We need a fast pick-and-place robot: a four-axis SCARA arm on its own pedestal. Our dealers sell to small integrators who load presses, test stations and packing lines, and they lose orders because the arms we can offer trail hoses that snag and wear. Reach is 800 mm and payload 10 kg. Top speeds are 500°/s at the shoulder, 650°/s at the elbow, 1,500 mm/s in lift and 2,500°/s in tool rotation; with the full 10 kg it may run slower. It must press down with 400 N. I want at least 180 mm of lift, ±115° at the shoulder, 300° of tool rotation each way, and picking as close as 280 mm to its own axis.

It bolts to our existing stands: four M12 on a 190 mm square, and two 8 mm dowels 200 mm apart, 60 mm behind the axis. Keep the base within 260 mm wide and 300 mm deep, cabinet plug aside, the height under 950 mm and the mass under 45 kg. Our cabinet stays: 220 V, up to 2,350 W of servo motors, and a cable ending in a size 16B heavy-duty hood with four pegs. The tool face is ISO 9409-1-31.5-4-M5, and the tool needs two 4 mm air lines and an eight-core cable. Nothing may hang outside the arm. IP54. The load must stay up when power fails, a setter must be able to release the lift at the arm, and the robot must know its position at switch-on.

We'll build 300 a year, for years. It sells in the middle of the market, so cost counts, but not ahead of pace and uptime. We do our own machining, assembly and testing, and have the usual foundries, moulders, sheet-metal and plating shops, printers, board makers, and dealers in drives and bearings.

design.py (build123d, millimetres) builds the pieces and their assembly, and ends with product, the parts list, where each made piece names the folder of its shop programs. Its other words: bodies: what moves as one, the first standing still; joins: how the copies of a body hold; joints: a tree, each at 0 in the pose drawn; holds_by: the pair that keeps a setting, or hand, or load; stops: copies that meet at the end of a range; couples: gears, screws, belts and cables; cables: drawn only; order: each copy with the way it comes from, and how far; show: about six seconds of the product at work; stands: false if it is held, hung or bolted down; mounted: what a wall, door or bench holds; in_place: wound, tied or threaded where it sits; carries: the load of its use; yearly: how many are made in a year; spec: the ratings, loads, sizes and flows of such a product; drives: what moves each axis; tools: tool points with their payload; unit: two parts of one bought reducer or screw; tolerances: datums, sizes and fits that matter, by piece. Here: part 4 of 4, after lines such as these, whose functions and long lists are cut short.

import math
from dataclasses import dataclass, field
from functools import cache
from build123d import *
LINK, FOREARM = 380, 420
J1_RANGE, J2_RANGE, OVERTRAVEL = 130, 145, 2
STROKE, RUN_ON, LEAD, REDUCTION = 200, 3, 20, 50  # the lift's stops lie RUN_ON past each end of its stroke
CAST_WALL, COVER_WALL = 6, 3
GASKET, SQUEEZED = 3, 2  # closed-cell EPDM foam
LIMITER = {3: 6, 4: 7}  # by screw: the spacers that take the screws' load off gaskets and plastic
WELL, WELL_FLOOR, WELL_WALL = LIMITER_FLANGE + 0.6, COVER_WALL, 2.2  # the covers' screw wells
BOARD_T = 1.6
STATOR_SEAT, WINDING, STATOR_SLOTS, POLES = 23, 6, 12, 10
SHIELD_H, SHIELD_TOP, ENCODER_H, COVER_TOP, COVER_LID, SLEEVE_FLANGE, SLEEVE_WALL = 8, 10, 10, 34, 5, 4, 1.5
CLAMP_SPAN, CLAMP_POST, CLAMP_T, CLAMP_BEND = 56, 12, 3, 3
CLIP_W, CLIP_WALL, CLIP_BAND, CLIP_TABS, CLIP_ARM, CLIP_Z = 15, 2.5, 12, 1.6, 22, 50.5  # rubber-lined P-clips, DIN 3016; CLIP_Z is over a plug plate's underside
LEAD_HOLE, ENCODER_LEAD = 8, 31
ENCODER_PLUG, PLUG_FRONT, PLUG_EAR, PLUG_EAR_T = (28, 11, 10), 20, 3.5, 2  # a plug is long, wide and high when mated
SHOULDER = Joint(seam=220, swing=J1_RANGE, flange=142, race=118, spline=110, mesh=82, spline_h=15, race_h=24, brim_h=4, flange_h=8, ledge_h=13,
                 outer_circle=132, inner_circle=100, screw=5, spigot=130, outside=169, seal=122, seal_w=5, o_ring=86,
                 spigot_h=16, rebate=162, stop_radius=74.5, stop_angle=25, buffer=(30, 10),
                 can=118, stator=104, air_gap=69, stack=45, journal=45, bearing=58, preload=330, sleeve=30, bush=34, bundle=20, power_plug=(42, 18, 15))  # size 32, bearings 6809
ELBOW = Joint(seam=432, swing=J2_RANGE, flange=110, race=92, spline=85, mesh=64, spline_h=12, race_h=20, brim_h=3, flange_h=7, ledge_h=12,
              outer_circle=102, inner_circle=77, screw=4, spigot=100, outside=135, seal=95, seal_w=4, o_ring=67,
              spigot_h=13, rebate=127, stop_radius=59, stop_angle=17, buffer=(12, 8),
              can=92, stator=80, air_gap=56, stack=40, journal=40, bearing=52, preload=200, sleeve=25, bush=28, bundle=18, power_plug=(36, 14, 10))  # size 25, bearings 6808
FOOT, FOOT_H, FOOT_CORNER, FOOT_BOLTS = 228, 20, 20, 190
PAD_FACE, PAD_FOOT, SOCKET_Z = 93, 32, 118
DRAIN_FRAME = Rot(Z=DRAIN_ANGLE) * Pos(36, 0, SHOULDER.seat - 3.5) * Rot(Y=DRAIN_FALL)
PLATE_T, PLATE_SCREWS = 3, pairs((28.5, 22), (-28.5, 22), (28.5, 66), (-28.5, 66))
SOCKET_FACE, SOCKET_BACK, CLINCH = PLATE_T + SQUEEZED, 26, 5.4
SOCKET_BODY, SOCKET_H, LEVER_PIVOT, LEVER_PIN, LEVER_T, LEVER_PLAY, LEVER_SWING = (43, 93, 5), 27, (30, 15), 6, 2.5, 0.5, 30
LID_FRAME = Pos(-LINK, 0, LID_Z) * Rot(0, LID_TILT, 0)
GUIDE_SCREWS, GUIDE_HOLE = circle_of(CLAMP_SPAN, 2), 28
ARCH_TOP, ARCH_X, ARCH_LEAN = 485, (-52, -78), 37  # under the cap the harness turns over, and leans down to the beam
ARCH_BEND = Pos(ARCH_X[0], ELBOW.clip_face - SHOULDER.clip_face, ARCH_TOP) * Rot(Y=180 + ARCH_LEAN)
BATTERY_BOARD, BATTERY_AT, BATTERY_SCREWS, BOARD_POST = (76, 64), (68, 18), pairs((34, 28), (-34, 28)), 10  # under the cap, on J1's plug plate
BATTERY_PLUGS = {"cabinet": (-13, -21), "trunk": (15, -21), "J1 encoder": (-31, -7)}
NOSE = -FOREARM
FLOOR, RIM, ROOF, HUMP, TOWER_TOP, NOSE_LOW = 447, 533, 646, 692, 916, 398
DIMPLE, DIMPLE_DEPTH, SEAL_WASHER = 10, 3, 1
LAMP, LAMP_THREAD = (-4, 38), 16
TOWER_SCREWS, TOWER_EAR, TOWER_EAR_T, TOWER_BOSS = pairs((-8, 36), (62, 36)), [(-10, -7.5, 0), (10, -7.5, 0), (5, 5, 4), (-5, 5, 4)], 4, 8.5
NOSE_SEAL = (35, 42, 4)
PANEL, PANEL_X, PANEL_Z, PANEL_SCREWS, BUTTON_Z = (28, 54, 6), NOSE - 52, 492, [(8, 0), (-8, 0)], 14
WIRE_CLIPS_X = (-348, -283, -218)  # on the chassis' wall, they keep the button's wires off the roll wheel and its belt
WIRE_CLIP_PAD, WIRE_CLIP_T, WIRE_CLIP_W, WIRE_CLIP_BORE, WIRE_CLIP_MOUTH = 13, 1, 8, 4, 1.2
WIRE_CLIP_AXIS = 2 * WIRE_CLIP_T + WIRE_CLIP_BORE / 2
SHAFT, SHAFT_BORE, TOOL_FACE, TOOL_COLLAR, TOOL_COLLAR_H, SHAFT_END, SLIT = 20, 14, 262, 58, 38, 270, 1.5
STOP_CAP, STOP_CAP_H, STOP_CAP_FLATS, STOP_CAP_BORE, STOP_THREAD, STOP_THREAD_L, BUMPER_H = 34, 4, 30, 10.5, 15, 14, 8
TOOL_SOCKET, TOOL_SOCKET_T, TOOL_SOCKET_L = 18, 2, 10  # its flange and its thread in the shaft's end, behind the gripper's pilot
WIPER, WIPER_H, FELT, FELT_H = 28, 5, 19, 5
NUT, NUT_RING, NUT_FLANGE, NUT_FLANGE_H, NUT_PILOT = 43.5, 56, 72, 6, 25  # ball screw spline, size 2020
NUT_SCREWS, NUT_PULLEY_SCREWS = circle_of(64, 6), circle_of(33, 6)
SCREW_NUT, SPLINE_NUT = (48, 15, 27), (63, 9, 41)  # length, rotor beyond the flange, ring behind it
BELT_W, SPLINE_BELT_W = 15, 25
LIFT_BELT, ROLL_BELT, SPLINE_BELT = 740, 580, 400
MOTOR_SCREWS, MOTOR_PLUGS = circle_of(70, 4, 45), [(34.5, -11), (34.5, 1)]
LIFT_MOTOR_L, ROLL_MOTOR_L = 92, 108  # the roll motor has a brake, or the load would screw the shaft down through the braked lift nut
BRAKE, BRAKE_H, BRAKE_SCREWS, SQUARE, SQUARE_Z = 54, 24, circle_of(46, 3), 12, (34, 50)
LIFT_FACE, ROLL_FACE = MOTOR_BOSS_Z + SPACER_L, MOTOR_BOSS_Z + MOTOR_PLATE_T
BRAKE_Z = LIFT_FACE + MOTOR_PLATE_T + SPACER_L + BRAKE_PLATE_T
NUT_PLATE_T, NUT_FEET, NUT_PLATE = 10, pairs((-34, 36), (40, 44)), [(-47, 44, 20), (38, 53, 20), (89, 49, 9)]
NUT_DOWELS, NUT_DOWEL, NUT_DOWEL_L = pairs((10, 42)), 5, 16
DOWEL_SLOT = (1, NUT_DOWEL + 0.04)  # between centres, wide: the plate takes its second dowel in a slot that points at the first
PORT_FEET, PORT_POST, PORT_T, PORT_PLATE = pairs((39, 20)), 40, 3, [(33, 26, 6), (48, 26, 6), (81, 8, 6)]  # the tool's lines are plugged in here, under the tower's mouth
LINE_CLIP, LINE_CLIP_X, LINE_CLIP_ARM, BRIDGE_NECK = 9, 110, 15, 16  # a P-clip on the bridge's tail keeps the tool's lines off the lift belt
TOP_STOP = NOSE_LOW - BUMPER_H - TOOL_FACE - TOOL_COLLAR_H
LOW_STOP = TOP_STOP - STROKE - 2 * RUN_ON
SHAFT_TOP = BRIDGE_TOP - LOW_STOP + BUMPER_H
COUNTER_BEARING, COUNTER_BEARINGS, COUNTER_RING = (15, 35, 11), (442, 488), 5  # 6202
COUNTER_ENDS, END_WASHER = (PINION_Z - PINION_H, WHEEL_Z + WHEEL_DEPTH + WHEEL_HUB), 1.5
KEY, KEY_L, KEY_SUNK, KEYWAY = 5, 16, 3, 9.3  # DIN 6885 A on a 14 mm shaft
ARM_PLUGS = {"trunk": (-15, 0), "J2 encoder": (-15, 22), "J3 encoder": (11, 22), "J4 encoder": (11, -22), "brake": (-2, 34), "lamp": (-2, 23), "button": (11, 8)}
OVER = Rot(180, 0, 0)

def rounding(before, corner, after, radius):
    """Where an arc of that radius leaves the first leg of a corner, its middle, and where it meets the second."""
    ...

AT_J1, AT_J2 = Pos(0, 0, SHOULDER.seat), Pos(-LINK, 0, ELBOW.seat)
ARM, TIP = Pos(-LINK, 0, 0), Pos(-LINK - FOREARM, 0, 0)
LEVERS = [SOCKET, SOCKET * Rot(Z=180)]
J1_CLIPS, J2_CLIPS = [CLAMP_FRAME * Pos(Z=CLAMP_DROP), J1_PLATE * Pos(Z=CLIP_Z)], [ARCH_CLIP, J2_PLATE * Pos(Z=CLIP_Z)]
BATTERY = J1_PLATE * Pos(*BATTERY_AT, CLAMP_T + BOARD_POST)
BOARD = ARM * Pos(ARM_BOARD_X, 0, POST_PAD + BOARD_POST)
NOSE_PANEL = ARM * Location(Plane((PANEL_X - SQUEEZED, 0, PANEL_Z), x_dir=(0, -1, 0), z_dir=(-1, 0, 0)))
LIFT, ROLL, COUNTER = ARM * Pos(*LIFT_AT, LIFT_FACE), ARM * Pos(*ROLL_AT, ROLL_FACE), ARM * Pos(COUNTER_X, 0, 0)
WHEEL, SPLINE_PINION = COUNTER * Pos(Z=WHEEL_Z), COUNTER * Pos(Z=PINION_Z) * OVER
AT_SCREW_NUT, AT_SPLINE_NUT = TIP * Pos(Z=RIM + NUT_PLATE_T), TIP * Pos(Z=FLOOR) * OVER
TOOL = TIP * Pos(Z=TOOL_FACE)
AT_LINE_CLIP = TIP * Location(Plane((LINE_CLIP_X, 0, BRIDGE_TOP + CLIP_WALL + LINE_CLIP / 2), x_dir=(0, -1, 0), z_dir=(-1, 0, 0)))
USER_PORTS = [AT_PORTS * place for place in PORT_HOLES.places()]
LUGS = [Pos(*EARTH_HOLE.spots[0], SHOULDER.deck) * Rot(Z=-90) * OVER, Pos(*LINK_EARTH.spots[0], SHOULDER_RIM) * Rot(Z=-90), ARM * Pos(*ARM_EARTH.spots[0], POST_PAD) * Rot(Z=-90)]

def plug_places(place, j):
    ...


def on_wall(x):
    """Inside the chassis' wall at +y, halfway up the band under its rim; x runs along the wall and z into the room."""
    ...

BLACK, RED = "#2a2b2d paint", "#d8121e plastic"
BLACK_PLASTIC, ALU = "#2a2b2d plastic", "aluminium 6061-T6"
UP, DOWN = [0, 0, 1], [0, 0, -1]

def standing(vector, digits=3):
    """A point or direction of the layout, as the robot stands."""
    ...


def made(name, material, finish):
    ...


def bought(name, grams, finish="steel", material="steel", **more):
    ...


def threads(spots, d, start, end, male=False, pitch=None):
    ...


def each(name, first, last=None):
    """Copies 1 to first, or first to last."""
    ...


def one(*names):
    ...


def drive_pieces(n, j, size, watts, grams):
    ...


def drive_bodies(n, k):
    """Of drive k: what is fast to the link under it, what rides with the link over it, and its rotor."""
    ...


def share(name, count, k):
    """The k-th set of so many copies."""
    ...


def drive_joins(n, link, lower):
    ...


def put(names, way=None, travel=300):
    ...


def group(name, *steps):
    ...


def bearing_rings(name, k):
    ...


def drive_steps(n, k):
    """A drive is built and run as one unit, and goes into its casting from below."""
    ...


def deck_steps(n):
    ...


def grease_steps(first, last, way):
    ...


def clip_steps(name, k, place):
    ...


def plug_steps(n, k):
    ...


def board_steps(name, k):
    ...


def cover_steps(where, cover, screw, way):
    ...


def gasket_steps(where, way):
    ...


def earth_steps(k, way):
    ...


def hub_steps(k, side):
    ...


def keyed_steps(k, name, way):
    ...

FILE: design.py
def cable(d, finish, *stations):
    """Stations are (body, point); between the ends each has a third item, the radius of the bend there."""
    points = [Vector(station[1]) for station in stations]
    through = [[stations[0][0], points[0], (points[1] - points[0]).normalized()]]
    for (body, _, radius), before, here, after in zip(stations[1:-1], points, points[1:], points[2:]):
        first, second = (here - before).normalized(), (after - here).normalized()
        if first.dot(second) > 0.9999:
            through.append([body, here, first])
        else:
            through += [[body, *pair] for pair in zip(rounding(before, here, after, radius), (first, (first + second).normalized(), second))]
    through.append([stations[-1][0], points[-1], (points[-1] - points[-2]).normalized()])
    kept = [p for p, before in zip(through, [None] + through) if not before or (p[1] - before[1]).length > 1]
    return {"d": d, "finish": finish, "through": [[body, standing(point, 1), standing(way)] for body, point, way in kept]}


def spot(place, *point):
    return (place * Pos(*point)).position


def lie(name, j):
    """Where a cable lies in the bundle through a joint: side by side round the clip's bore, with the earth wires in the middle."""
    if name not in BUNDLE:
        return Vector(0, {"link earth": 1.5, "forearm earth": -1.5}[name] * (j is SHOULDER))
    sizes = {key: d for key, (d, _) in BUNDLE.items() if j is SHOULDER or key != "J1"}
    widths = [math.asin(d / (j.bundle - d)) for d in sizes.values()]
    k = list(sizes).index(name)
    return Vector((j.bundle - sizes[name]) / 2, 0).rotate(Axis.Z, 360 * (sum(widths[:k]) + (widths[k] - widths[0]) / 2) / sum(widths))


def beside(stations, offset):
    """The stations of a cable that keeps its place in a bundle; offset lies across the bundle's first leg."""
    points = [Vector(station[1]) for station in stations]
    ways = [(b - a).normalized() for a, b in zip(points, points[1:])]
    moved = [(stations[0][0], points[0] + offset, 0)]
    for (body, _, radius), point, first, second in zip(stations[1:-1], points[1:], ways, ways[1:]):
        shift, inward = offset.dot(second) / (1 + first.dot(second)), second - first * first.dot(second)
        moved.append((body, point + offset - first * shift, radius and radius - offset.dot(inward.normalized())))
        offset -= (first + second) * shift
    return moved + [(stations[-1][0], points[-1] + offset, 0)]

def from_socket(name):
    """Round the slack that lets the connector plate draw out, up through the lower clip and the shoulder's sleeve to the underside of the upper clip."""
    (x, y), upper = SLACK_AT, J1_CLIPS[1].position.Z
    middle = [("link", (0, 0, upper + CLIP_W / 2), 0), ("link", (0, 0, upper - CLIP_W / 2), 0), ("base", (0, 0, J1_CLIPS[0].position.Z + CLIP_W / 2), 0),
              *[("base", corner, BEND) for corner in ((0, 0, SLACK_LOW), (x, y, SLACK_LOW), (x, y, SOCKET_Z), (45, 0, SOCKET_Z))], ("base", (SOCKET_INSIDE, 0, SOCKET_Z))]
    return beside(middle, lie(name, SHOULDER))[:0:-1]


def to_forearm(name):
    """From the shoulder's upper clip over to the second, down to the beam, along it, and up through the guide and the elbow's sleeve to the clip over it."""
    lean = ARCH_BEND * Pos(Z=(ARCH_X[0] - ARCH_X[1]) / math.sin(math.radians(ARCH_LEAN)))
    corners = [(0, 0, ARCH_TOP), ARCH_BEND.position, lean.position, (ARCH_X[1], lean.position.Y, BEAM_Z[0])]
    middle = [("link", J1_CLIPS[1].position), *[("link", corner, BEND) for corner in corners], ("link", (-LINK, 0, BEAM_Z[1]), ELBOW_BEND),
              ("link", (-LINK, 0, BEAM_Z[1] + ELBOW_BEND + 2), 0), ("forearm", J2_CLIPS[1].position - Vector(0, 0, CLIP_W / 2))]
    return [beside(middle, lie(name, SHOULDER))[1], *beside(middle, lie(name, ELBOW))[2:]]


def through_arm(name):
    return from_socket(name) + to_forearm(name)


def over_elbow(name):
    return tuple(Vector(-LINK, 0) + lie(name, ELBOW))[:2]


def over_to(body, start, z, end, radius):
    """From rising at start, across at that height and down to end."""
    return [(body, (start[0], start[1], z), radius), (body, (end[0], end[1], z), radius), (body, end)]


def arm_plug(name):
    return tuple(spot(BOARD, *ARM_PLUGS[name], PLUG_TOP))


def battery_plug(name):
    return tuple(spot(BATTERY, *BATTERY_PLUGS[name], PLUG_TOP))


def to_board(start, z, plug, radius=18):
    return [("forearm", start), *over_to("forearm", start, z, arm_plug(plug), radius)]


def two_wires(*stations):
    return [cable(1.6, finish, *[(body, Vector(point) + Vector(side, side, side), *rest) for body, point, *rest in stations]) for side, finish in ((0.7, "red rubber"), (-0.7, "black rubber"))]


def plug_end(place, j, k, out):
    """So far out of the harness end of a drive's power plug (k = 0) or encoder plug (k = 1)."""
    long, _, high = (j.power_plug, ENCODER_PLUG)[k]
    return tuple(spot(plug_places(place, j)[k], (long / 2 + out) * (1 - 2 * k), 0, high / 2))


def into_plug(body, start, z, place, j, k):
    """From rising at start, across at that height, down, and level into a drive's plug."""
    radius = (20, 14)[k]
    *over, (_, corner) = over_to(body, start, z, plug_end(place, j, k, radius + 1.5), radius)
    return [*over, (body, corner, radius), (body, plug_end(place, j, k, 0))]


def motor_cable(name, z, end):
    return cable(*BUNDLE[name], *through_arm(name), *over_to("forearm", over_elbow(name), z, end, 18))


def user_line(name, k):
    """Over the motors and through the clip on the stop bridge to the k-th port from below; and from its top, in an arch that rolls in the tower, down the shaft to the tool's socket."""
    (x, y), port, bore = over_elbow(name), spot(USER_PORTS[k], 0, 0, 0), TIP.position + Vector(*LINES_IN_SHAFT[k])
    lane = 5 * (1, -1, 0)[k]
    before, after = (spot(AT_LINE_CLIP, *LINES_IN_CLIP[k], along) for along in (-CLIP_BAND, CLIP_BAND))
    corners = [(x, y, 669), (-LINK - 52, lane, 669), (-LINK - 52, lane, 633), (-LINK - 190, lane, 633), before, after, (port.X, port.Y, after.Z)]
    arch = [("forearm", (bore.X + LINE_ARCH[0], port.Y / 2, LINE_ARCH[1]), LINE_ARCH[0] / 2 - 3),
            ("shaft", (bore.X, bore.Y, LINE_ARCH[1]), LINE_ARCH[0] / 2 - 3), ("shaft", (bore.X, bore.Y, SHAFT_TOP), 0)]
    return [cable(*BUNDLE[name], *through_arm(name), *[("forearm", corner, 14) for corner in corners], ("forearm", port - Vector(0, 0, 20))),
            cable(*BUNDLE[name], ("forearm", port + Vector(0, 0, 4.5)), *arch, ("shaft", (bore.X, bore.Y, SHAFT_END + TOOL_SOCKET_L + 6)))]


def drive_leads(body, place, j):
    """The flying leads of winding and encoder, out through the cover's grommets to their plugs."""
    starts = [(-j.power_lead, j.iron + j.stack + WINDING), (ENCODER_LEAD, j.top + SHIELD_TOP + ENCODER_H)]
    leads = []
    for k, (d, finish, size, (y, z)) in enumerate(zip((5, 4.5), (ORANGE, VIOLET), (j.power_plug, ENCODER_PLUG), starts)):
        corner = spot(place, 0, y, j.lid + CLAMP_POST + CLAMP_T + size[2] / 2)
        leads.append(cable(d, finish, (body, spot(place, 0, y, z)), (body, corner, 3 * d + 0.5), (body, plug_end(place, j, k, -size[0]))))
    return leads


ORANGE, VIOLET, GREY, GREEN = "orange rubber", "#6a3fa0 rubber", "grey rubber", "green rubber"
BUNDLE = {"signals": (7, GREY), "J3": (5.5, ORANGE), "air 1": (4, "blue plastic"), "tool": (4.5, "black rubber"), "air 2": (4, "blue plastic"), "J4": (5.5, ORANGE),
          "J2": (6.5, ORANGE), "J1": (6.5, ORANGE)}  # in their order round the bundle
SLACK_AT, SLACK_LOW, BEND, ELBOW_BEND, BEAM_Z = (10, 60), 28, 30, 36, (372, 384)
LINES_IN_SHAFT, LINE_ARCH = [(-1.7, 2.1), (-1.7, -2.1), (2.2, 0)], (56, 865)  # the arch's width and its top
LINES_IN_CLIP = [(-2, 1.5), (2, 1.5), (0, -2.25)]
POWER_SOCKETS = {"J1": "Power socket-1", "J2": "Slim power socket-1"}
LUG_ENDS = [tuple(spot(place, 11, 0, 4)) for place in LUGS]
PLUG_TOP = BOARD_T + 7
SOCKET_INSIDE = PAD_FACE + SQUEEZED + SOCKET_FACE - SOCKET_BACK
LIFT_PLUGS = [tuple(spot(LIFT, *plug, 28 - LIFT_MOTOR_L)) for plug in MOTOR_PLUGS]
ROLL_PLUGS = [tuple(spot(ROLL * OVER, *plug, 8 - ROLL_MOTOR_L)) for plug in MOTOR_PLUGS]
J1_UNDER, J1_OVER, J1_ROTOR = drive_bodies("J1", 1)
J2_UNDER, J2_OVER, J2_ROTOR = drive_bodies("J2", 2)
LIMITERS = {"Base": each("M4 limiter", 6), "Connector": each("M4 limiter", 7, 14), "Socket": each("M4 limiter", 15, 18), "Panel": each("M3 limiter", 2),
            **{where: share("Cover limiter", 4, k) for k, where in enumerate(("Cap", "Lid", "Nose"), 1)}, "Tower": each("Tower limiter", 4)}
MAIN_SOCKET = "heavy-duty bulkhead socket 16B with two locking levers, modular: 3 power contacts 400 V 40 A, 9 power contacts 400 V 16 A, PE, 36 signal contacts, 2 air couplings"
BALL_SCREW, BALL_SPLINE = f"ball screw with spline grooves {SHAFT} x {LEAD}, hollow, with rotary nut", f"rotary ball spline nut {SHAFT}"
LID_WAY = list((LID_FRAME * Pos(Z=-1)).position - LID_FRAME.position)
# Screws and studs in metal go in with sealing thread locker, and the reducers' flanges with flange sealant, which no join names
# The screws of the plastic covers go in dry, since thread locker cracks PC-ABS: each is drawn tight on its steel limiter or standoff.
SCREWS = {
    "ISO4762 M3x10": ["Generator screw", "Sleeve screw"], "ISO4762 M3x16": ["Encoder screw"], "ISO4762 M3x20": ["Holding screw"], "ISO4762 M3x30": ["Brake screw"],
    "ISO4762 M3x40": ["Motor cover screw"], "ISO4762 M4x8": ["Earth screw"], "ISO4762 M4x10": ["Zero block screw", "Harness clamp screw"],
    "ISO4762 M4x12": ["Cap screw", "Elbow lid screw", "Nose cover screw"], "ISO4762 M4x16": ["Nut ring screw", "Housing screw", "Socket screw"],
    "ISO4762 M4x20": ["Pulley screw"], "ISO4762 M4x35": ["J2 output screw"], "ISO4762 M4x40": ["J2 reducer screw"], "ISO4762 M4x45": ["Brake plate screw"],
    "ISO4762 M5x8": ["Clip screw"], "ISO4762 M5x12": ["Motor screw", "End screw"], "ISO4762 M5x16": ["Roll plate screw"], "ISO4762 M5x20": ["Nut plate screw", "Tool collar screw"],
    "ISO4762 M5x40": ["J1 output screw"], "ISO4762 M5x45": ["J1 reducer screw"], "ISO4762 M5x55": ["Lift plate screw"], "ISO4762 M5x60": ["Bridge screw"],
    "ISO7380 M3x6": ["Board screw", "Plug screw"], "ISO7380 M3x8": ["Retainer screw", "Connector cover screw"], "ISO7380 M3x10": ["Nose panel screw", "Tower screw"],
    "ISO7380 M4x8": ["Port plate screw"], "ISO7380 M4x10": ["Base lid screw", "Hood screw", "Stop flange screw"], "ISO7380 M4x12": ["Connector plate screw"],
    "ISO7380 M6x8": ["Grease plug"], "ISO7380 M8x10": ["Lifting plug"], "ISO4026 M4x5": ["Pulley set screw"], "ISO4026 M5x16": ["Tool set screw"],
    "ISO2338 5x16": ["Nut plate dowel"], "ISO7089 M3": ["Cover washer"], "ISO7089 M4": ["Housing washer"], "ISO7089 M5": ["Plate washer"], "INSERT M3x5": ["Insert"], "CLINCH M4": ["Clinch nut"],
    "STANDOFF M3x25": ["Clinch standoff"]}
MADE = {
    ("aluminium A356", BLACK): ["Pedestal", "Inner link", "Forearm chassis"],
    ("PC-ABS", RED): ["Hood", "Shoulder cap", "Nose cover", "Connector cover"], ("PC-ABS", BLACK_PLASTIC): ["Tower", "Elbow lid"],
    ("foam", "black rubber"): [f"{where} gasket" for where in ("Base", "Connector", "Socket", "Cap", "Lid", "Hood", "Nose", "Tower", "Panel")],
    ("aluminium 5052-H32", "black anodised aluminium"): ["Base lid", "Connector plate", "Nose panel"],
    ("mild steel S235", "zinc steel"): ["Harness clamp", "Harness guide", "Port plate", "Lift motor plate", "Roll motor plate", "Brake plate", "Bearing retainer", "Stop bridge"],
    ("mild steel S235", "blackened steel"): ["Zero block"], ("alloy steel 42CrMo4", "nickel"): ["Tool collar"], ("steel C45", "nickel"): ["Stop cap"], ("steel C45", "steel"): ["Countershaft"],
    (ALU, "anodised aluminium"): ["Screw nut plate", "Countershaft housing", "Spacer", "Motor pillar", "Bridge post", "Short hood post", "Long hood post", "Roll wheel",
                                  "Spline pulley", "Screw nut pulley", "Stop flange"],
    ("aluminium 7075-T6", "anodised aluminium"): ["Roll pinion", "Spline pinion", "Lift motor pulley"], ("FR4", "green plastic"): ["Battery board", "Forearm board"]}

product = {
    "name": "High-speed SCARA robot, 800 mm reach, pedestal version",
    "yearly": 300,
    "stands": False, "mounted": ["Pedestal-1"],
    "pieces": {
        **{key: value for kind, names in MADE.items() for name in names for key, value in made(name, *kind).items()},
        **{name: {"bought": size} for size, names in SCREWS.items() for name in names},
        **drive_pieces("J1", SHOULDER, 32, 1000, (450, 880, 800, 270, 370, 1650, 580)),
        **drive_pieces("J2", ELBOW, 25, 750, (205, 425, 380, 140, 155, 800, 245)),
        "Shaft": bought(BALL_SCREW, 535, threads=threads([(0, 0)], STOP_THREAD, SHAFT_TOP - SHAFT_END, SHAFT_TOP - SHAFT_END - STOP_THREAD_L - 2) + threads([(0, 0)], STOP_THREAD, 0, TOOL_SOCKET_L + 2)),
        "Screw nut ring": bought(BALL_SCREW, 310), "Spline nut ring": bought(BALL_SPLINE, 370),
        **{name: bought(unit, grams, threads=threads(NUT_PULLEY_SCREWS, 4, NUT_FLANGE_H + size[1], NUT_FLANGE_H + size[1] - 8))
           for name, unit, grams, size in (("Screw nut", BALL_SCREW, 370, SCREW_NUT), ("Spline nut", BALL_SPLINE, 430, SPLINE_NUT))},
        **{f"{axis} motor{part}": bought(f"AC servo motor, 60 flange, 220 V {rating}, with absolute encoder", grams, finish)
           for axis, rating, case in (("Lift", "400 W", 1030), ("Roll", "200 W, with 24 V holding brake", 1100)) for part, grams, finish in (("", case, "black paint"), (" shaft", 80, "steel"))},
        "Brake": bought("spring-applied brake 24 V 7 W, 1.5 N m", 290, "blackened steel"), "Brake disc": bought("spring-applied brake 24 V 7 W, 1.5 N m", 15),
        **{f"{name} belt": bought(f"toothed belt HTD {length}-5M-{width}", length * width // 255, "black rubber", "rubber CR")
           for name, length, width in (("Lift", LIFT_BELT, BELT_W), ("Roll", ROLL_BELT, BELT_W), ("Spline", SPLINE_BELT, SPLINE_BELT_W))},
        "Countershaft bearing inner ring": {"bought": "BEARING 6202"}, "Countershaft bearing outer ring": {"bought": "BEARING 6202"},  # clearance C3
        "Key": bought(f"parallel key DIN 6885 A {KEY} x {KEY} x {KEY_L}", 3, material="steel C45"), "Spacer ring": bought(f"ground spacer ring 15 x 20 x {COUNTER_RING}", 5),
        "End washer": bought(f"large washer 5.3 x 20 x {END_WASHER}", 3, "zinc steel"),
        "Main socket": bought(MAIN_SOCKET, 260, "grey paint", "aluminium A380"), "Socket lever": bought(MAIN_SOCKET, 22, "stainless steel", "stainless steel 304"),
        "Power socket": bought("inline socket with latching plug, 6 poles, 600 V 23 A", 16, "black plastic", "PA6-GF30"),
        "Slim power socket": bought("inline socket with latching plug, 6 poles at 4.2 pitch, 600 V 13 A", 9, "black plastic", "PA6-GF30"),
        "Encoder socket": bought("inline socket with latching plug, 6 poles, 250 V 5 A", 5, "black plastic", "PA6-GF30"),
        **{name: bought(f"{what}, M12 x 1 bulkhead thread", 16, "nickel", "brass", threads=threads([(0, 0)], 12, 0, -11, True))
           for name, what in (("Air union", "push-in union for 4 mm tube"), ("Tool coupler", "M8 feed-through, 8 poles, 30 V 1.5 A"))},
        "Tool socket": bought("sealed push-pull socket, size 2B, M15 x 1: 8 poles 30 V 1.5 A, 2 air contacts 6 bar", 18, "nickel", "brass", threads=threads([(0, 0)], STOP_THREAD, 0, -TOOL_SOCKET_L, True)),
        "Breather": bought("sintered breather plug, M12 x 1", 9, "brass", "brass", threads=threads([(0, 0)], 12, 0, -9, True)),
        "Guide bush": bought(f"snap bushing, hole {GUIDE_HOLE}, bore 22", 2, "black plastic", "PA6"),
        "Tool line clip": bought(f"rubber-lined P-clip DIN 3016, {LINE_CLIP} x {CLIP_BAND}", 5, "zinc steel"),
        "Wire clip": bought(f"self-adhesive cable clip {WIRE_CLIP_PAD} x {WIRE_CLIP_PAD}, bore {WIRE_CLIP_BORE}, acrylic pad for 105 C", 0.4, "black plastic", "PA6"),
        "Earth lug": bought("ring terminal M4, 2.5 mm2", 1, "brass", "copper"),
        "Lead grommet": bought(f"grommet, hole {LEAD_HOLE}, bore 5", 0.4, "black rubber", "rubber NBR"),
        **{f"M{d} limiter": bought(f"spacer washer M{d}, {outside} x {SQUEEZED}", 0.4, "stainless steel", "stainless steel 304") for d, outside in LIMITER.items()},
        **{f"{name} limiter": bought(f"compression limiter {size} x {length}", grams, "stainless steel", "stainless steel 304")
           for name, size, length, grams in (("Cover", "M4, flanged, 7", SQUEEZED + WELL_FLOOR, 1.3), ("Hood", "M4, 6", COVER_WALL, 0.3), ("Tower", "M3, 5", TOWER_EAR_T, 0.4))},
        **{f"{name} seal washer": bought(f"bonded sealing washer M{d}, NBR in a steel ring", d / 30, "black rubber", "rubber NBR") for name, d in (("Hood", 4), ("Plug", 6), ("Lamp", LAMP_THREAD))},
        **{name: bought(f"hexagon spacer M{d} x {length}, male and female", grams, "brass", "brass", threads=threads([(0, 0)], d, 0, -6, True) + threads([(0, 0)], d, length, length - 8))
           for name, d, length, grams in (("Clamp post", 4, CLAMP_POST, 4), ("Board post", 3, BOARD_POST, 2), ("Port post", 4, PORT_POST, 13))},
        "Bumper": bought(f"polyurethane buffer ring {SHAFT + 1} x {STOP_CAP} x {BUMPER_H}, 90 Shore A", 5, "black rubber", "TPU"),
        "Wiper": bought(f"wiper ring for a ball spline, {SHAFT} x {WIPER} x {WIPER_H} NBR", 3, "black rubber", "rubber NBR"),
        "Felt ring": bought(f"oiled felt ring {FELT} x {WIPER} x {FELT_H}", 0.6, "grey felt", "felt"),
        "Nose seal": bought("shaft seal {} x {} x {} NBR".format(*NOSE_SEAL), 3, "black rubber", "rubber NBR"),
        "Lamp": bought("LED indicator lamp 24 V 0.5 W, M16", 12, "yellow plastic", "PC", threads=threads([(0, 0)], LAMP_THREAD, 0, -14, True, 1)),
        "Lamp nut": bought("panel nut M16 x 1", 2, "black plastic", "PA6", threads=threads([(0, 0)], LAMP_THREAD, 0, 4, False, 1)),
        "Brake button": bought("sealed push button M12, 24 V 2 A", 8, threads=threads([(0, 0)], 12, 0, -9, True)),
    },
    "bodies": {
        "base": one("Pedestal") + J1_UNDER,
        **{f"lever {k}": [f"Socket lever-{k}"] for k in (1, 2)},
        "link": (one("Inner link", "Cap gasket", "Shoulder cap", "Lid gasket", "Elbow lid", "Lifting plug", "Harness guide", "Guide bush", "Battery board") + each("Cap screw", 4) + each("Elbow lid screw", 4)
                 + [f"{name}-{k}" for name in ("Grease plug", "Plug seal washer") for k in (1, 3, 4)] + each("Clamp post", 7, 8) + each("Harness clamp screw", 7, 8)
                 + share("Board post", 4, 1) + share("Board screw", 4, 1) + ["Earth lug-2", "Earth screw-2"] + LIMITERS["Cap"] + LIMITERS["Lid"] + J1_OVER + J2_UNDER),
        "J1 rotor": J1_ROTOR,
        "forearm": (one("Forearm chassis", "Spline nut ring", "Screw nut ring", "Screw nut plate", "Lift motor", "Lift motor plate", "Lift belt", "Brake plate", "Brake", "Roll motor",
                        "Roll motor plate", "Roll belt", "Spline belt", "Countershaft housing", "Bearing retainer", "Forearm board", "Nose panel", "Brake button", "Nose gasket",
                        "Nose cover", "Nose seal", "Hood gasket", "Hood", "Lamp", "Lamp seal washer", "Lamp nut", "Tower gasket", "Tower", "Panel gasket", "Stop bridge", "Port plate", "Tool coupler", "Tool line clip")
                    + [copy for name, count in {"Nut ring screw": 12, "Nut plate screw": 4, "Spacer": 3, "Lift plate screw": 3, "Brake plate screw": 3, "Brake screw": 3,
                                                "Roll plate screw": 3, "Plate washer": 6, "Motor screw": 8, "Countershaft bearing outer ring": 2, "Retainer screw": 3,
                                                "Housing washer": 4, "Housing screw": 4, "Nose panel screw": 2, "Nose cover screw": 4, "Short hood post": 2, "Long hood post": 4,
                                                "Hood screw": 6, "Hood seal washer": 6, "Insert": 4, "Tower screw": 4, "M3 limiter": 2, "Motor pillar": 3, "Nut plate dowel": 2,
                                                "Bridge post": 2, "Bridge screw": 2, "Air union": 2,
                                                "Port post": 2, "Port plate screw": 2, "Breather": 2, "Hood limiter": 6, "Wire clip": 3}.items() for copy in each(name, count)]
                    + share("Board post", 4, 2) + share("Board screw", 4, 2) + ["Earth lug-3", "Earth screw-3", "Clip screw-5"] + LIMITERS["Nose"] + LIMITERS["Tower"] + each("Cover washer", 3, 6) + J2_OVER),
        "J2 rotor": J2_ROTOR,
        "spline nut": one("Spline nut", "Spline pulley", "Stop flange", "Wiper", "Felt ring") + ["Bumper-2"] + share("Pulley screw", 6, 1) + each("Stop flange screw", 4),
        "shaft": one("Shaft", "Stop cap", "Bumper", "Tool collar", "Tool collar screw", "Tool set screw", "Tool socket"),
        "screw nut": one("Screw nut", "Screw nut pulley") + share("Pulley screw", 6, 2),
        "lift rotor": one("Lift motor shaft", "Lift motor pulley", "Brake disc") + share("Pulley set screw", 2, 1),
        "roll rotor": one("Roll motor shaft", "Roll pinion") + share("Pulley set screw", 2, 2),
        "countershaft": one("Countershaft", "Roll wheel", "Spline pinion") + [copy for name in ("Countershaft bearing inner ring", "Key", "Spacer ring", "End washer", "End screw") for copy in each(name, 2)],
    },
    "joins": [
        *drive_joins("J1", "Inner link-1", "Pedestal-1"), *drive_joins("J2", "Forearm chassis-1", "Inner link-1"),
        *[[ring_, "Countershaft-1", "press"] for ring_ in each("Countershaft bearing inner ring", 2)],  # with a sleeve on the inner ring
        *[[insert, "Hood-1", "press"] for insert in each("Insert", 4)],  # knurled and melted in
        *[[nut, "Connector plate-1", "press"] for nut in each("Clinch nut", 4) + each("Clinch standoff", 2)],  # clinched
        ["Guide bush-1", "Harness guide-1", "snap"], *[[clip, "Forearm chassis-1", "glue"] for clip in each("Wire clip", 3)],
        *[[dowel, "Forearm chassis-1", "press"] for dowel in each("Nut plate dowel", 2)],
        ["Nose seal-1", "Nose cover-1", "press"], ["Bumper-1", "Stop cap-1", "glue"], ["Bumper-2", "Stop flange-1", "glue"], ["Tool collar-1", "Shaft-1", "clamp"],
    ],
    "joints": [
        {"name": "J1", "type": "hinge", "on": "base", "moves": "link", "at": [0, 0, SHOULDER.seat], "axis": UP, "range": [-J1_RANGE, J1_RANGE]},
        {"name": "J2", "type": "hinge", "on": "link", "moves": "forearm", "at": standing(AT_J2.position), "axis": UP, "range": [-J2_RANGE, J2_RANGE]},
        {"name": "J4", "type": "hinge", "on": "forearm", "moves": "spline nut", "at": standing(AT_SPLINE_NUT.position), "axis": UP, "range": [-300, 300]},  # the drive could turn further, but not the lines in the shaft
        {"name": "J3", "type": "slide", "on": "spline nut", "moves": "shaft", "at": standing(AT_SPLINE_NUT.position), "axis": UP, "range": [LOW_STOP, TOP_STOP]},
        *[{"name": name, "type": "hinge", "on": carrier, "moves": name, "at": standing(place.position), "axis": UP}
          for name, carrier, place in (("J1 rotor", "link", AT_J1), ("J2 rotor", "forearm", AT_J2), ("screw nut", "forearm", AT_SCREW_NUT), ("lift rotor", "forearm", LIFT),
                                       ("countershaft", "forearm", WHEEL), ("roll rotor", "forearm", ROLL))],
        *[{"name": f"lever {k}", "type": "hinge", "on": "base", "moves": f"lever {k}", "at": standing(spot(place, 0, *LEVER_PIVOT)), "axis": standing(place.x_axis.direction), "range": [0, LEVER_SWING],
           "holds_by": [f"Socket lever-{k}", "Main socket-1"]} for k, place in enumerate(LEVERS, 1)],
    ],
    # The stop lugs of J1 and J2 meet their buffers OVERTRAVEL past the controller's range. J3's range is from buffer to buffer; the controller keeps RUN_ON clear of each.
    "stops": [{"joint": "J3", "at": LOW_STOP, "between": ["Bumper-1", "Stop bridge-1"]}, {"joint": "J3", "at": TOP_STOP, "between": ["Tool collar-1", "Bumper-2"]}],
    "couples": [
        *[{"follows": f"{n} rotor", "drive": n, "ratio": -(REDUCTION + 1), "between": [f"{n} wave generator-1", f"{n} flexspline-1"], "unit": True} for n in ("J1", "J2")],
        {"follows": "screw nut", "drive": "J3", "ratio": -360 / LEAD, "between": ["Screw nut-1", "Shaft-1"], "unit": True},  # it also turns one to one with J4
        {"follows": "lift rotor", "drive": "screw nut", "between": ["Lift motor pulley-1", "Screw nut pulley-1"], "belt": "Lift belt-1"},
        {"follows": "countershaft", "drive": "J4", "between": ["Spline pinion-1", "Spline pulley-1"], "belt": "Spline belt-1"},
        {"follows": "roll rotor", "drive": "countershaft", "between": ["Roll pinion-1", "Roll wheel-1"], "belt": "Roll belt-1"},
    ],
    # J1: 3.2 N m x 51 and J2: 2.4 N m x 51, both held to their reducers' ratings. J3: 1.27 N m x 32/24 on a lead of 20. J4: 0.64 N m x 10.
    # The speeds are each axis' own highest. The controller lowers speed and acceleration with the payload and the elbow's angle, to stay within these torques. It also caps the arm's speed by load and shaft height.
    "drives": [
        {"joint": "J1", "by": ["J1 stator-1", "J1 rotor-1"], "rated": 99, "peak": 280, "speed": 500},
        {"joint": "J2", "by": ["J2 stator-1", "J2 rotor-1"], "rated": 51, "peak": 127, "speed": 650},
        {"joint": "J3", "by": ["Lift motor-1", "Lift motor shaft-1"], "rated": 400, "peak": 1200, "speed": 1500, "brake": True, "with": "J4"},
        {"joint": "J4", "by": ["Roll motor-1", "Roll motor shaft-1"], "rated": 6, "peak": 18, "speed": 2500, "brake": True},
    ],
    "tools": [{"on": "Tool collar-1", "at": standing(TOOL.position), "payload_kg": 10}],
    "carries": [{"on": ["Tool collar-1"], "newtons": 100}],
    # All rails come from the controller's cabinet through the main socket. Its stop button, guard and enabling switch, and an axis that nears its limit too fast, brake the four drives
    # under power (stop category 1), then cut them (safe torque off, two channels), short their windings and drop the brakes; a power cut shorts the windings at once.
    # 310 V bus, one inverter an axis, 3 phases and PE as ETFE cores in an orange braid each. J1 5.5 A (17 peak): 1.5 mm2, 40 A contacts in the main socket, a 23 A plug at the drive.
    # J2 4.2 A (13): 1.5 mm2, 16 A contacts, a 13 A plug. J3 2.5 A (8) and J4 1.5 A (5): 0.75 mm2, 16 A contacts. Two more cores lead J1's and J2's thermal protectors to their inverters' trip inputs.
    # 24 V 0.2 A for the logic, with two 0 V cores and a screen in the grey cables: each board makes its own 5 V, the battery board for J1's absolute encoder (RS-485, violet), the forearm board
    # for the other three and the gyroscope. 3.6 V lithium cell on the battery board: the encoders' turn counters while the cabinet is off.
    # 24 V 1 A, fused and switched on the plus side in the cabinet, so that a core chafed to earth closes a brake, with two return cores of its own that meet the logic's 0 V only in the cabinet:
    # the lift brake (0.3 A; the cabinet's brake output, or the button in the nose panel, whose feed is live only in manual mode with the enabling switch held and the lift motor's windings shorted) and the lamp (20 mA; the cabinet's
    # lamp output), through trunk and forearm board; the roll motor's brake (0.3 A; the cabinet's second brake output), by two more cores in that motor's cable.
    # PE: a green wire from the socket to a screw of its own in each casting. For the tool: two blue tubes (air, 6 bar) and a black cable (8 cores, 24 V 1 A) through a clip over the lift belt to the port plate, and from there
    # three short lines, which wear and are exchanged by themselves, down the shaft to the socket in its end.
    # The harness, of cables for 360 degrees of twist a metre, is clamped by a clip on each side of a joint and touches nothing between them but J2's guide bush. J1's clips stand on its axis, 367 apart:
    # 354 degrees a metre. J2's twist runs from the clip on the arch, through the guide and two bends, over 630: 230 degrees a metre.
    # It is made up and tested on the bench and drawn in with its plugs on, the largest first: J1's is 24 over corners for a bore of 27, and those that pass J2's bore of 22 are 19 at most.
    "cables": [
        cable(*BUNDLE["J1"], *from_socket("J1"), *into_plug("link", tuple(lie("J1", SHOULDER)), 476, AT_J1, SHOULDER, 0)),
        cable(*BUNDLE["J2"], *through_arm("J2"), *into_plug("forearm", over_elbow("J2"), 675, AT_J2, ELBOW, 0)),
        motor_cable("J3", 673, LIFT_PLUGS[0]), motor_cable("J4", 673, ROLL_PLUGS[0]),
        cable(*BUNDLE["signals"], *from_socket("signals"), *over_to("link", tuple(lie("signals", SHOULDER)), 478, battery_plug("cabinet"), 22)),
        cable(*BUNDLE["signals"], ("link", battery_plug("trunk")), ("link", (*battery_plug("trunk")[:2], ARCH_TOP + lie("signals", ELBOW).X), 24), *to_forearm("signals")[1:],
              *over_to("forearm", over_elbow("signals"), 677, arm_plug("trunk"), 22)),
        cable(4.5, VIOLET, ("link", battery_plug("J1 encoder")), *into_plug("link", battery_plug("J1 encoder"), 436, AT_J1, SHOULDER, 1)),
        *drive_leads("link", AT_J1, SHOULDER), *drive_leads("forearm", AT_J2, ELBOW),
        cable(4.5, VIOLET, ("forearm", arm_plug("J2 encoder")), *into_plug("forearm", arm_plug("J2 encoder"), 634, AT_J2, ELBOW, 1)),
        *[cable(4.5, VIOLET, *to_board(start, z, f"J{k} encoder")) for k, start, z in ((3, LIFT_PLUGS[1], 648), (4, ROLL_PLUGS[1], 654))],
        *two_wires(*to_board(tuple(spot(LIFT, 12, 17, BRAKE_Z - LIFT_FACE + BRAKE_H)), 636, "brake", 12)),
        *two_wires(("forearm", spot(ARM, *LAMP, HUMP + SEAL_WASHER - 14)),  # with slack to lift the hood and unplug it
                   *[("forearm", spot(ARM, *point), 12) for point in ((*LAMP, 660), (44, 49, 660), (44, 49, 560), (70, 49, 560))],
                   *over_to("forearm", tuple(spot(ARM, 70, 49, 0)), 626, arm_plug("lamp"), 12)),
        *two_wires(("forearm", spot(NOSE_PANEL, 0, BUTTON_Z, PLATE_T - 17)),
                   *[("forearm", spot(ARM, *point), 12) for point in ((NOSE - 28, 0, PANEL_Z + BUTTON_Z), (NOSE - 8, 27, 506), (NOSE + 48, 29, 510))],
                   *[("forearm", spot(on_wall(x), along, 0, WIRE_CLIP_AXIS), 12) for x, along in zip(WIRE_CLIPS_X, (-WIRE_CLIP_PAD, 0, WIRE_CLIP_PAD))],
                   *[("forearm", spot(ARM, *point), 12) for point in ((-185, 69, 541), (42, 72, 541))],
                   ("forearm", (*arm_plug("button")[:2], 541), 12), ("forearm", arm_plug("button"))),
        cable(3, GREEN, ("base", (SOCKET_INSIDE, -10, 140)), *[("base", corner, 12) for corner in ((50, -10, 140), (20, -55, 140), (20, -55, 185), (*LUG_ENDS[0][:2], 185))], ("base", LUG_ENDS[0])),
        cable(3, GREEN, *from_socket("link earth"), *over_to("link", tuple(lie("link earth", SHOULDER)), 470, LUG_ENDS[1], 12)),
        cable(3, GREEN, *through_arm("forearm earth"), *over_to("forearm", over_elbow("forearm earth"), 681, LUG_ENDS[2], 12)),
        *user_line("air 1", 0), *user_line("air 2", 1), *user_line("tool", 2),
    ],
    "order": [
        put("Pedestal"), *deck_steps("J1"), *grease_steps(2, 2, list(DRAIN_FRAME.x_axis.direction)),
        group("link", put("Inner link"), *drive_steps("J1", 1), *grease_steps(1, 1, [0, -1, 0]), *deck_steps("J2"), *grease_steps(3, 4, DOWN), *plug_steps("J1", 1), *board_steps("Battery board", 1),
              *earth_steps(2, UP), put("Lifting plug", UP)),
        put("@link", UP), put(each("J1 output screw", 16), DOWN), *earth_steps(1, DOWN), put("Harness clamp", DOWN), put(each("Harness clamp screw", 9, 10), DOWN),
        group("forearm",
              put("Forearm chassis"), put(each("Nut plate dowel", 2), UP), *drive_steps("J2", 2), *board_steps("Forearm board", 2),
              *plug_steps("J2", 2), *earth_steps(3, UP), put(each("Breather", 2), DOWN),
              put(one("Spline nut ring", "Spline nut"), DOWN), put(share("Nut ring screw", 6, 1), DOWN), put("Spline pulley", DOWN), put(share("Pulley screw", 6, 1), DOWN),
              group("countershaft",
                    put("Countershaft housing"),
                    group("spindle", put("Countershaft"), put(bearing_rings("Countershaft bearing", 1), DOWN), put(bearing_rings("Countershaft bearing", 2), UP)),
                    put("@spindle", UP), put("Bearing retainer", UP), put(each("Retainer screw", 3), UP), *keyed_steps(1, "Spline pinion", DOWN), *keyed_steps(2, "Roll wheel", UP)),
              put("@countershaft", UP), {"put": one("Spline belt"), "in_place": "wound"}, put(each("Housing washer", 4), UP), put(each("Housing screw", 4), UP),  # through the wheel's windows
              group("roll motor", put("Roll motor plate"), put(one("Roll motor", "Roll motor shaft"), UP), put(share("Motor screw", 4, 2), UP), put("Roll pinion", DOWN), *hub_steps(2, -1)),
              put("@roll motor", UP), {"put": one("Roll belt"), "in_place": "wound"}, put(share("Plate washer", 3, 2), UP), put(each("Roll plate screw", 3), UP),
              put(each("Wire clip", 3), list(on_wall(WIRE_CLIPS_X[0]).z_axis.direction), 20),
              put("Screw nut plate", UP), put(each("Nut plate screw", 4), UP), put(one("Screw nut ring", "Screw nut", "Shaft"), UP, 420), put(share("Nut ring screw", 6, 2), UP),
              put("Screw nut pulley", UP), put(share("Pulley screw", 6, 2), UP), put(each("Motor pillar", 3), UP),
              group("lift motor", put("Lift motor plate"), put(one("Lift motor", "Lift motor shaft"), DOWN), put(share("Motor screw", 4, 1), DOWN), put("Lift motor pulley", UP), *hub_steps(1, 1)),
              put("@lift motor", UP), {"put": one("Lift belt"), "in_place": "wound"}, put(share("Plate washer", 3, 1), UP), put(each("Lift plate screw", 3), UP),
              put(each("Spacer", 3), UP), put("Brake plate", UP), put(each("Brake plate screw", 3), UP), put(one("Brake", "Brake disc"), UP), put(each("Brake screw", 3), UP),
              put(each("Bridge post", 2), UP), put("Stop bridge", UP), put(each("Bridge screw", 2), UP), put(each("Port post", 2), UP),
              group("ports", put("Port plate"), put(each("Air union", 2) + one("Tool coupler"), UP)), put("@ports", UP), put(each("Port plate screw", 2), UP),
              group("stop cap", put("Stop cap"), put("Bumper-1", DOWN)), put("@stop cap", UP), put("Tool socket", DOWN),
              group("stop flange", put("Stop flange"), put("Wiper", UP), put("Felt ring", UP), put("Bumper-2", DOWN)), put("@stop flange", DOWN), put(each("Stop flange screw", 4), DOWN),
              *gasket_steps("Panel", [-1, 0, 0]), put("Nose panel", [-1, 0, 0]), put(each("Nose panel screw", 2), [-1, 0, 0]), put("Brake button", [-1, 0, 0]),
              put(each("Short hood post", 2) + each("Long hood post", 4), UP)),
        put("@forearm", UP), put(each("J2 output screw", 16), DOWN),
        put(each("Clamp post", 7, 8), DOWN), group("guide", put("Harness guide"), put("Guide bush", DOWN)), put("@guide", DOWN), put(each("Harness clamp screw", 7, 8), DOWN),
        *clip_steps("J2 harness clip-2", 4, J2_CLIPS[1]), *clip_steps("J2 harness clip-1", 3, J2_CLIPS[0]), *clip_steps("J1 harness clip-2", 2, J1_CLIPS[1]), *clip_steps("J1 harness clip-1", 1, J1_CLIPS[0]),
        *clip_steps("Tool line clip-1", 5, AT_LINE_CLIP),
        group("connector", put("Connector plate"), put(each("Clinch nut", 4) + each("Clinch standoff", 2), [-1, 0, 0]), *gasket_steps("Socket", [1, 0, 0]), put(one("Main socket") + each("Socket lever", 2), [1, 0, 0]),
              put(each("Socket screw", 4), [1, 0, 0])),
        *gasket_steps("Connector", [1, 0, 0]), put("@connector", [1, 0, 0]), put(each("Connector plate screw", 8), [1, 0, 0]),
        put("Connector cover", [1, 0, 0]), put(each("Cover washer", 2), [1, 0, 0]), put(each("Connector cover screw", 2), [1, 0, 0]),
        *gasket_steps("Base", DOWN), put("Base lid", DOWN), put(each("Base lid screw", 6), DOWN),

        *cover_steps("Lid", "Elbow lid", "Elbow lid screw", LID_WAY), *cover_steps("Cap", "Shoulder cap", "Cap screw", UP),
        group("nose", put("Nose cover"), put("Nose seal", DOWN)), *cover_steps("Nose", "@nose", "Nose cover screw", DOWN),
        put("Tool collar", DOWN), put("Tool set screw", [1, 1, 0]), put("Tool collar screw", [0, 1, 0]),
        group("hood", put("Hood"), put(each("Insert", 4), DOWN), put("Lamp seal washer", UP), put("Lamp", UP), put("Lamp nut", DOWN),
              group("tower", put("Tower"), put("Tower gasket", UP)), put("@tower", DOWN, 400),
              put(LIMITERS["Tower"], DOWN), put(each("Cover washer", 3, 6), DOWN), put(each("Tower screw", 4), DOWN)),
        put("Hood gasket", UP), put("@hood", UP, 400), put(each("Hood limiter", 6), UP), put(each("Hood seal washer", 6), UP), put(each("Hood screw", 6), UP),
    ],
    "show": [
        {"move": {"J1": -45, "J2": -70, "J3": 70}, "seconds": 1.1}, {"move": {"J3": -95}, "seconds": 0.5}, {"move": {"J3": 80}, "seconds": 0.5},
        {"move": {"J1": 60, "J2": 95, "J4": 270}, "seconds": 1.6}, {"move": {"J3": -95}, "seconds": 0.5}, {"move": {"J3": 70}, "seconds": 0.5},
        {"move": {"J1": 0, "J2": 0, "J3": 0, "J4": 0}, "seconds": 1.3},
    ],
    "tolerances": {"Screw nut plate": {"features": [{"at": [NUT_DOWELS[1][0] + side * DOWEL_SLOT[1] / 2, NUT_DOWELS[1][1], NUT_PLATE_T / 2], "place": 0.01} for side in (1, -1)]}},  # the slot's flanks
    "spec": {"grams": 40000, "size": [FOOT, None, TOWER_TOP], "volts": 220, "watts": 2350,
             "ip": 54,  # the shaft is bare, with a wiper and a felt ring on it, and the forearm breathes
             "loads": [{"on": "Tool collar-1", "newtons": 400, "way": UP, "at": standing(TOOL.position)}]},
}
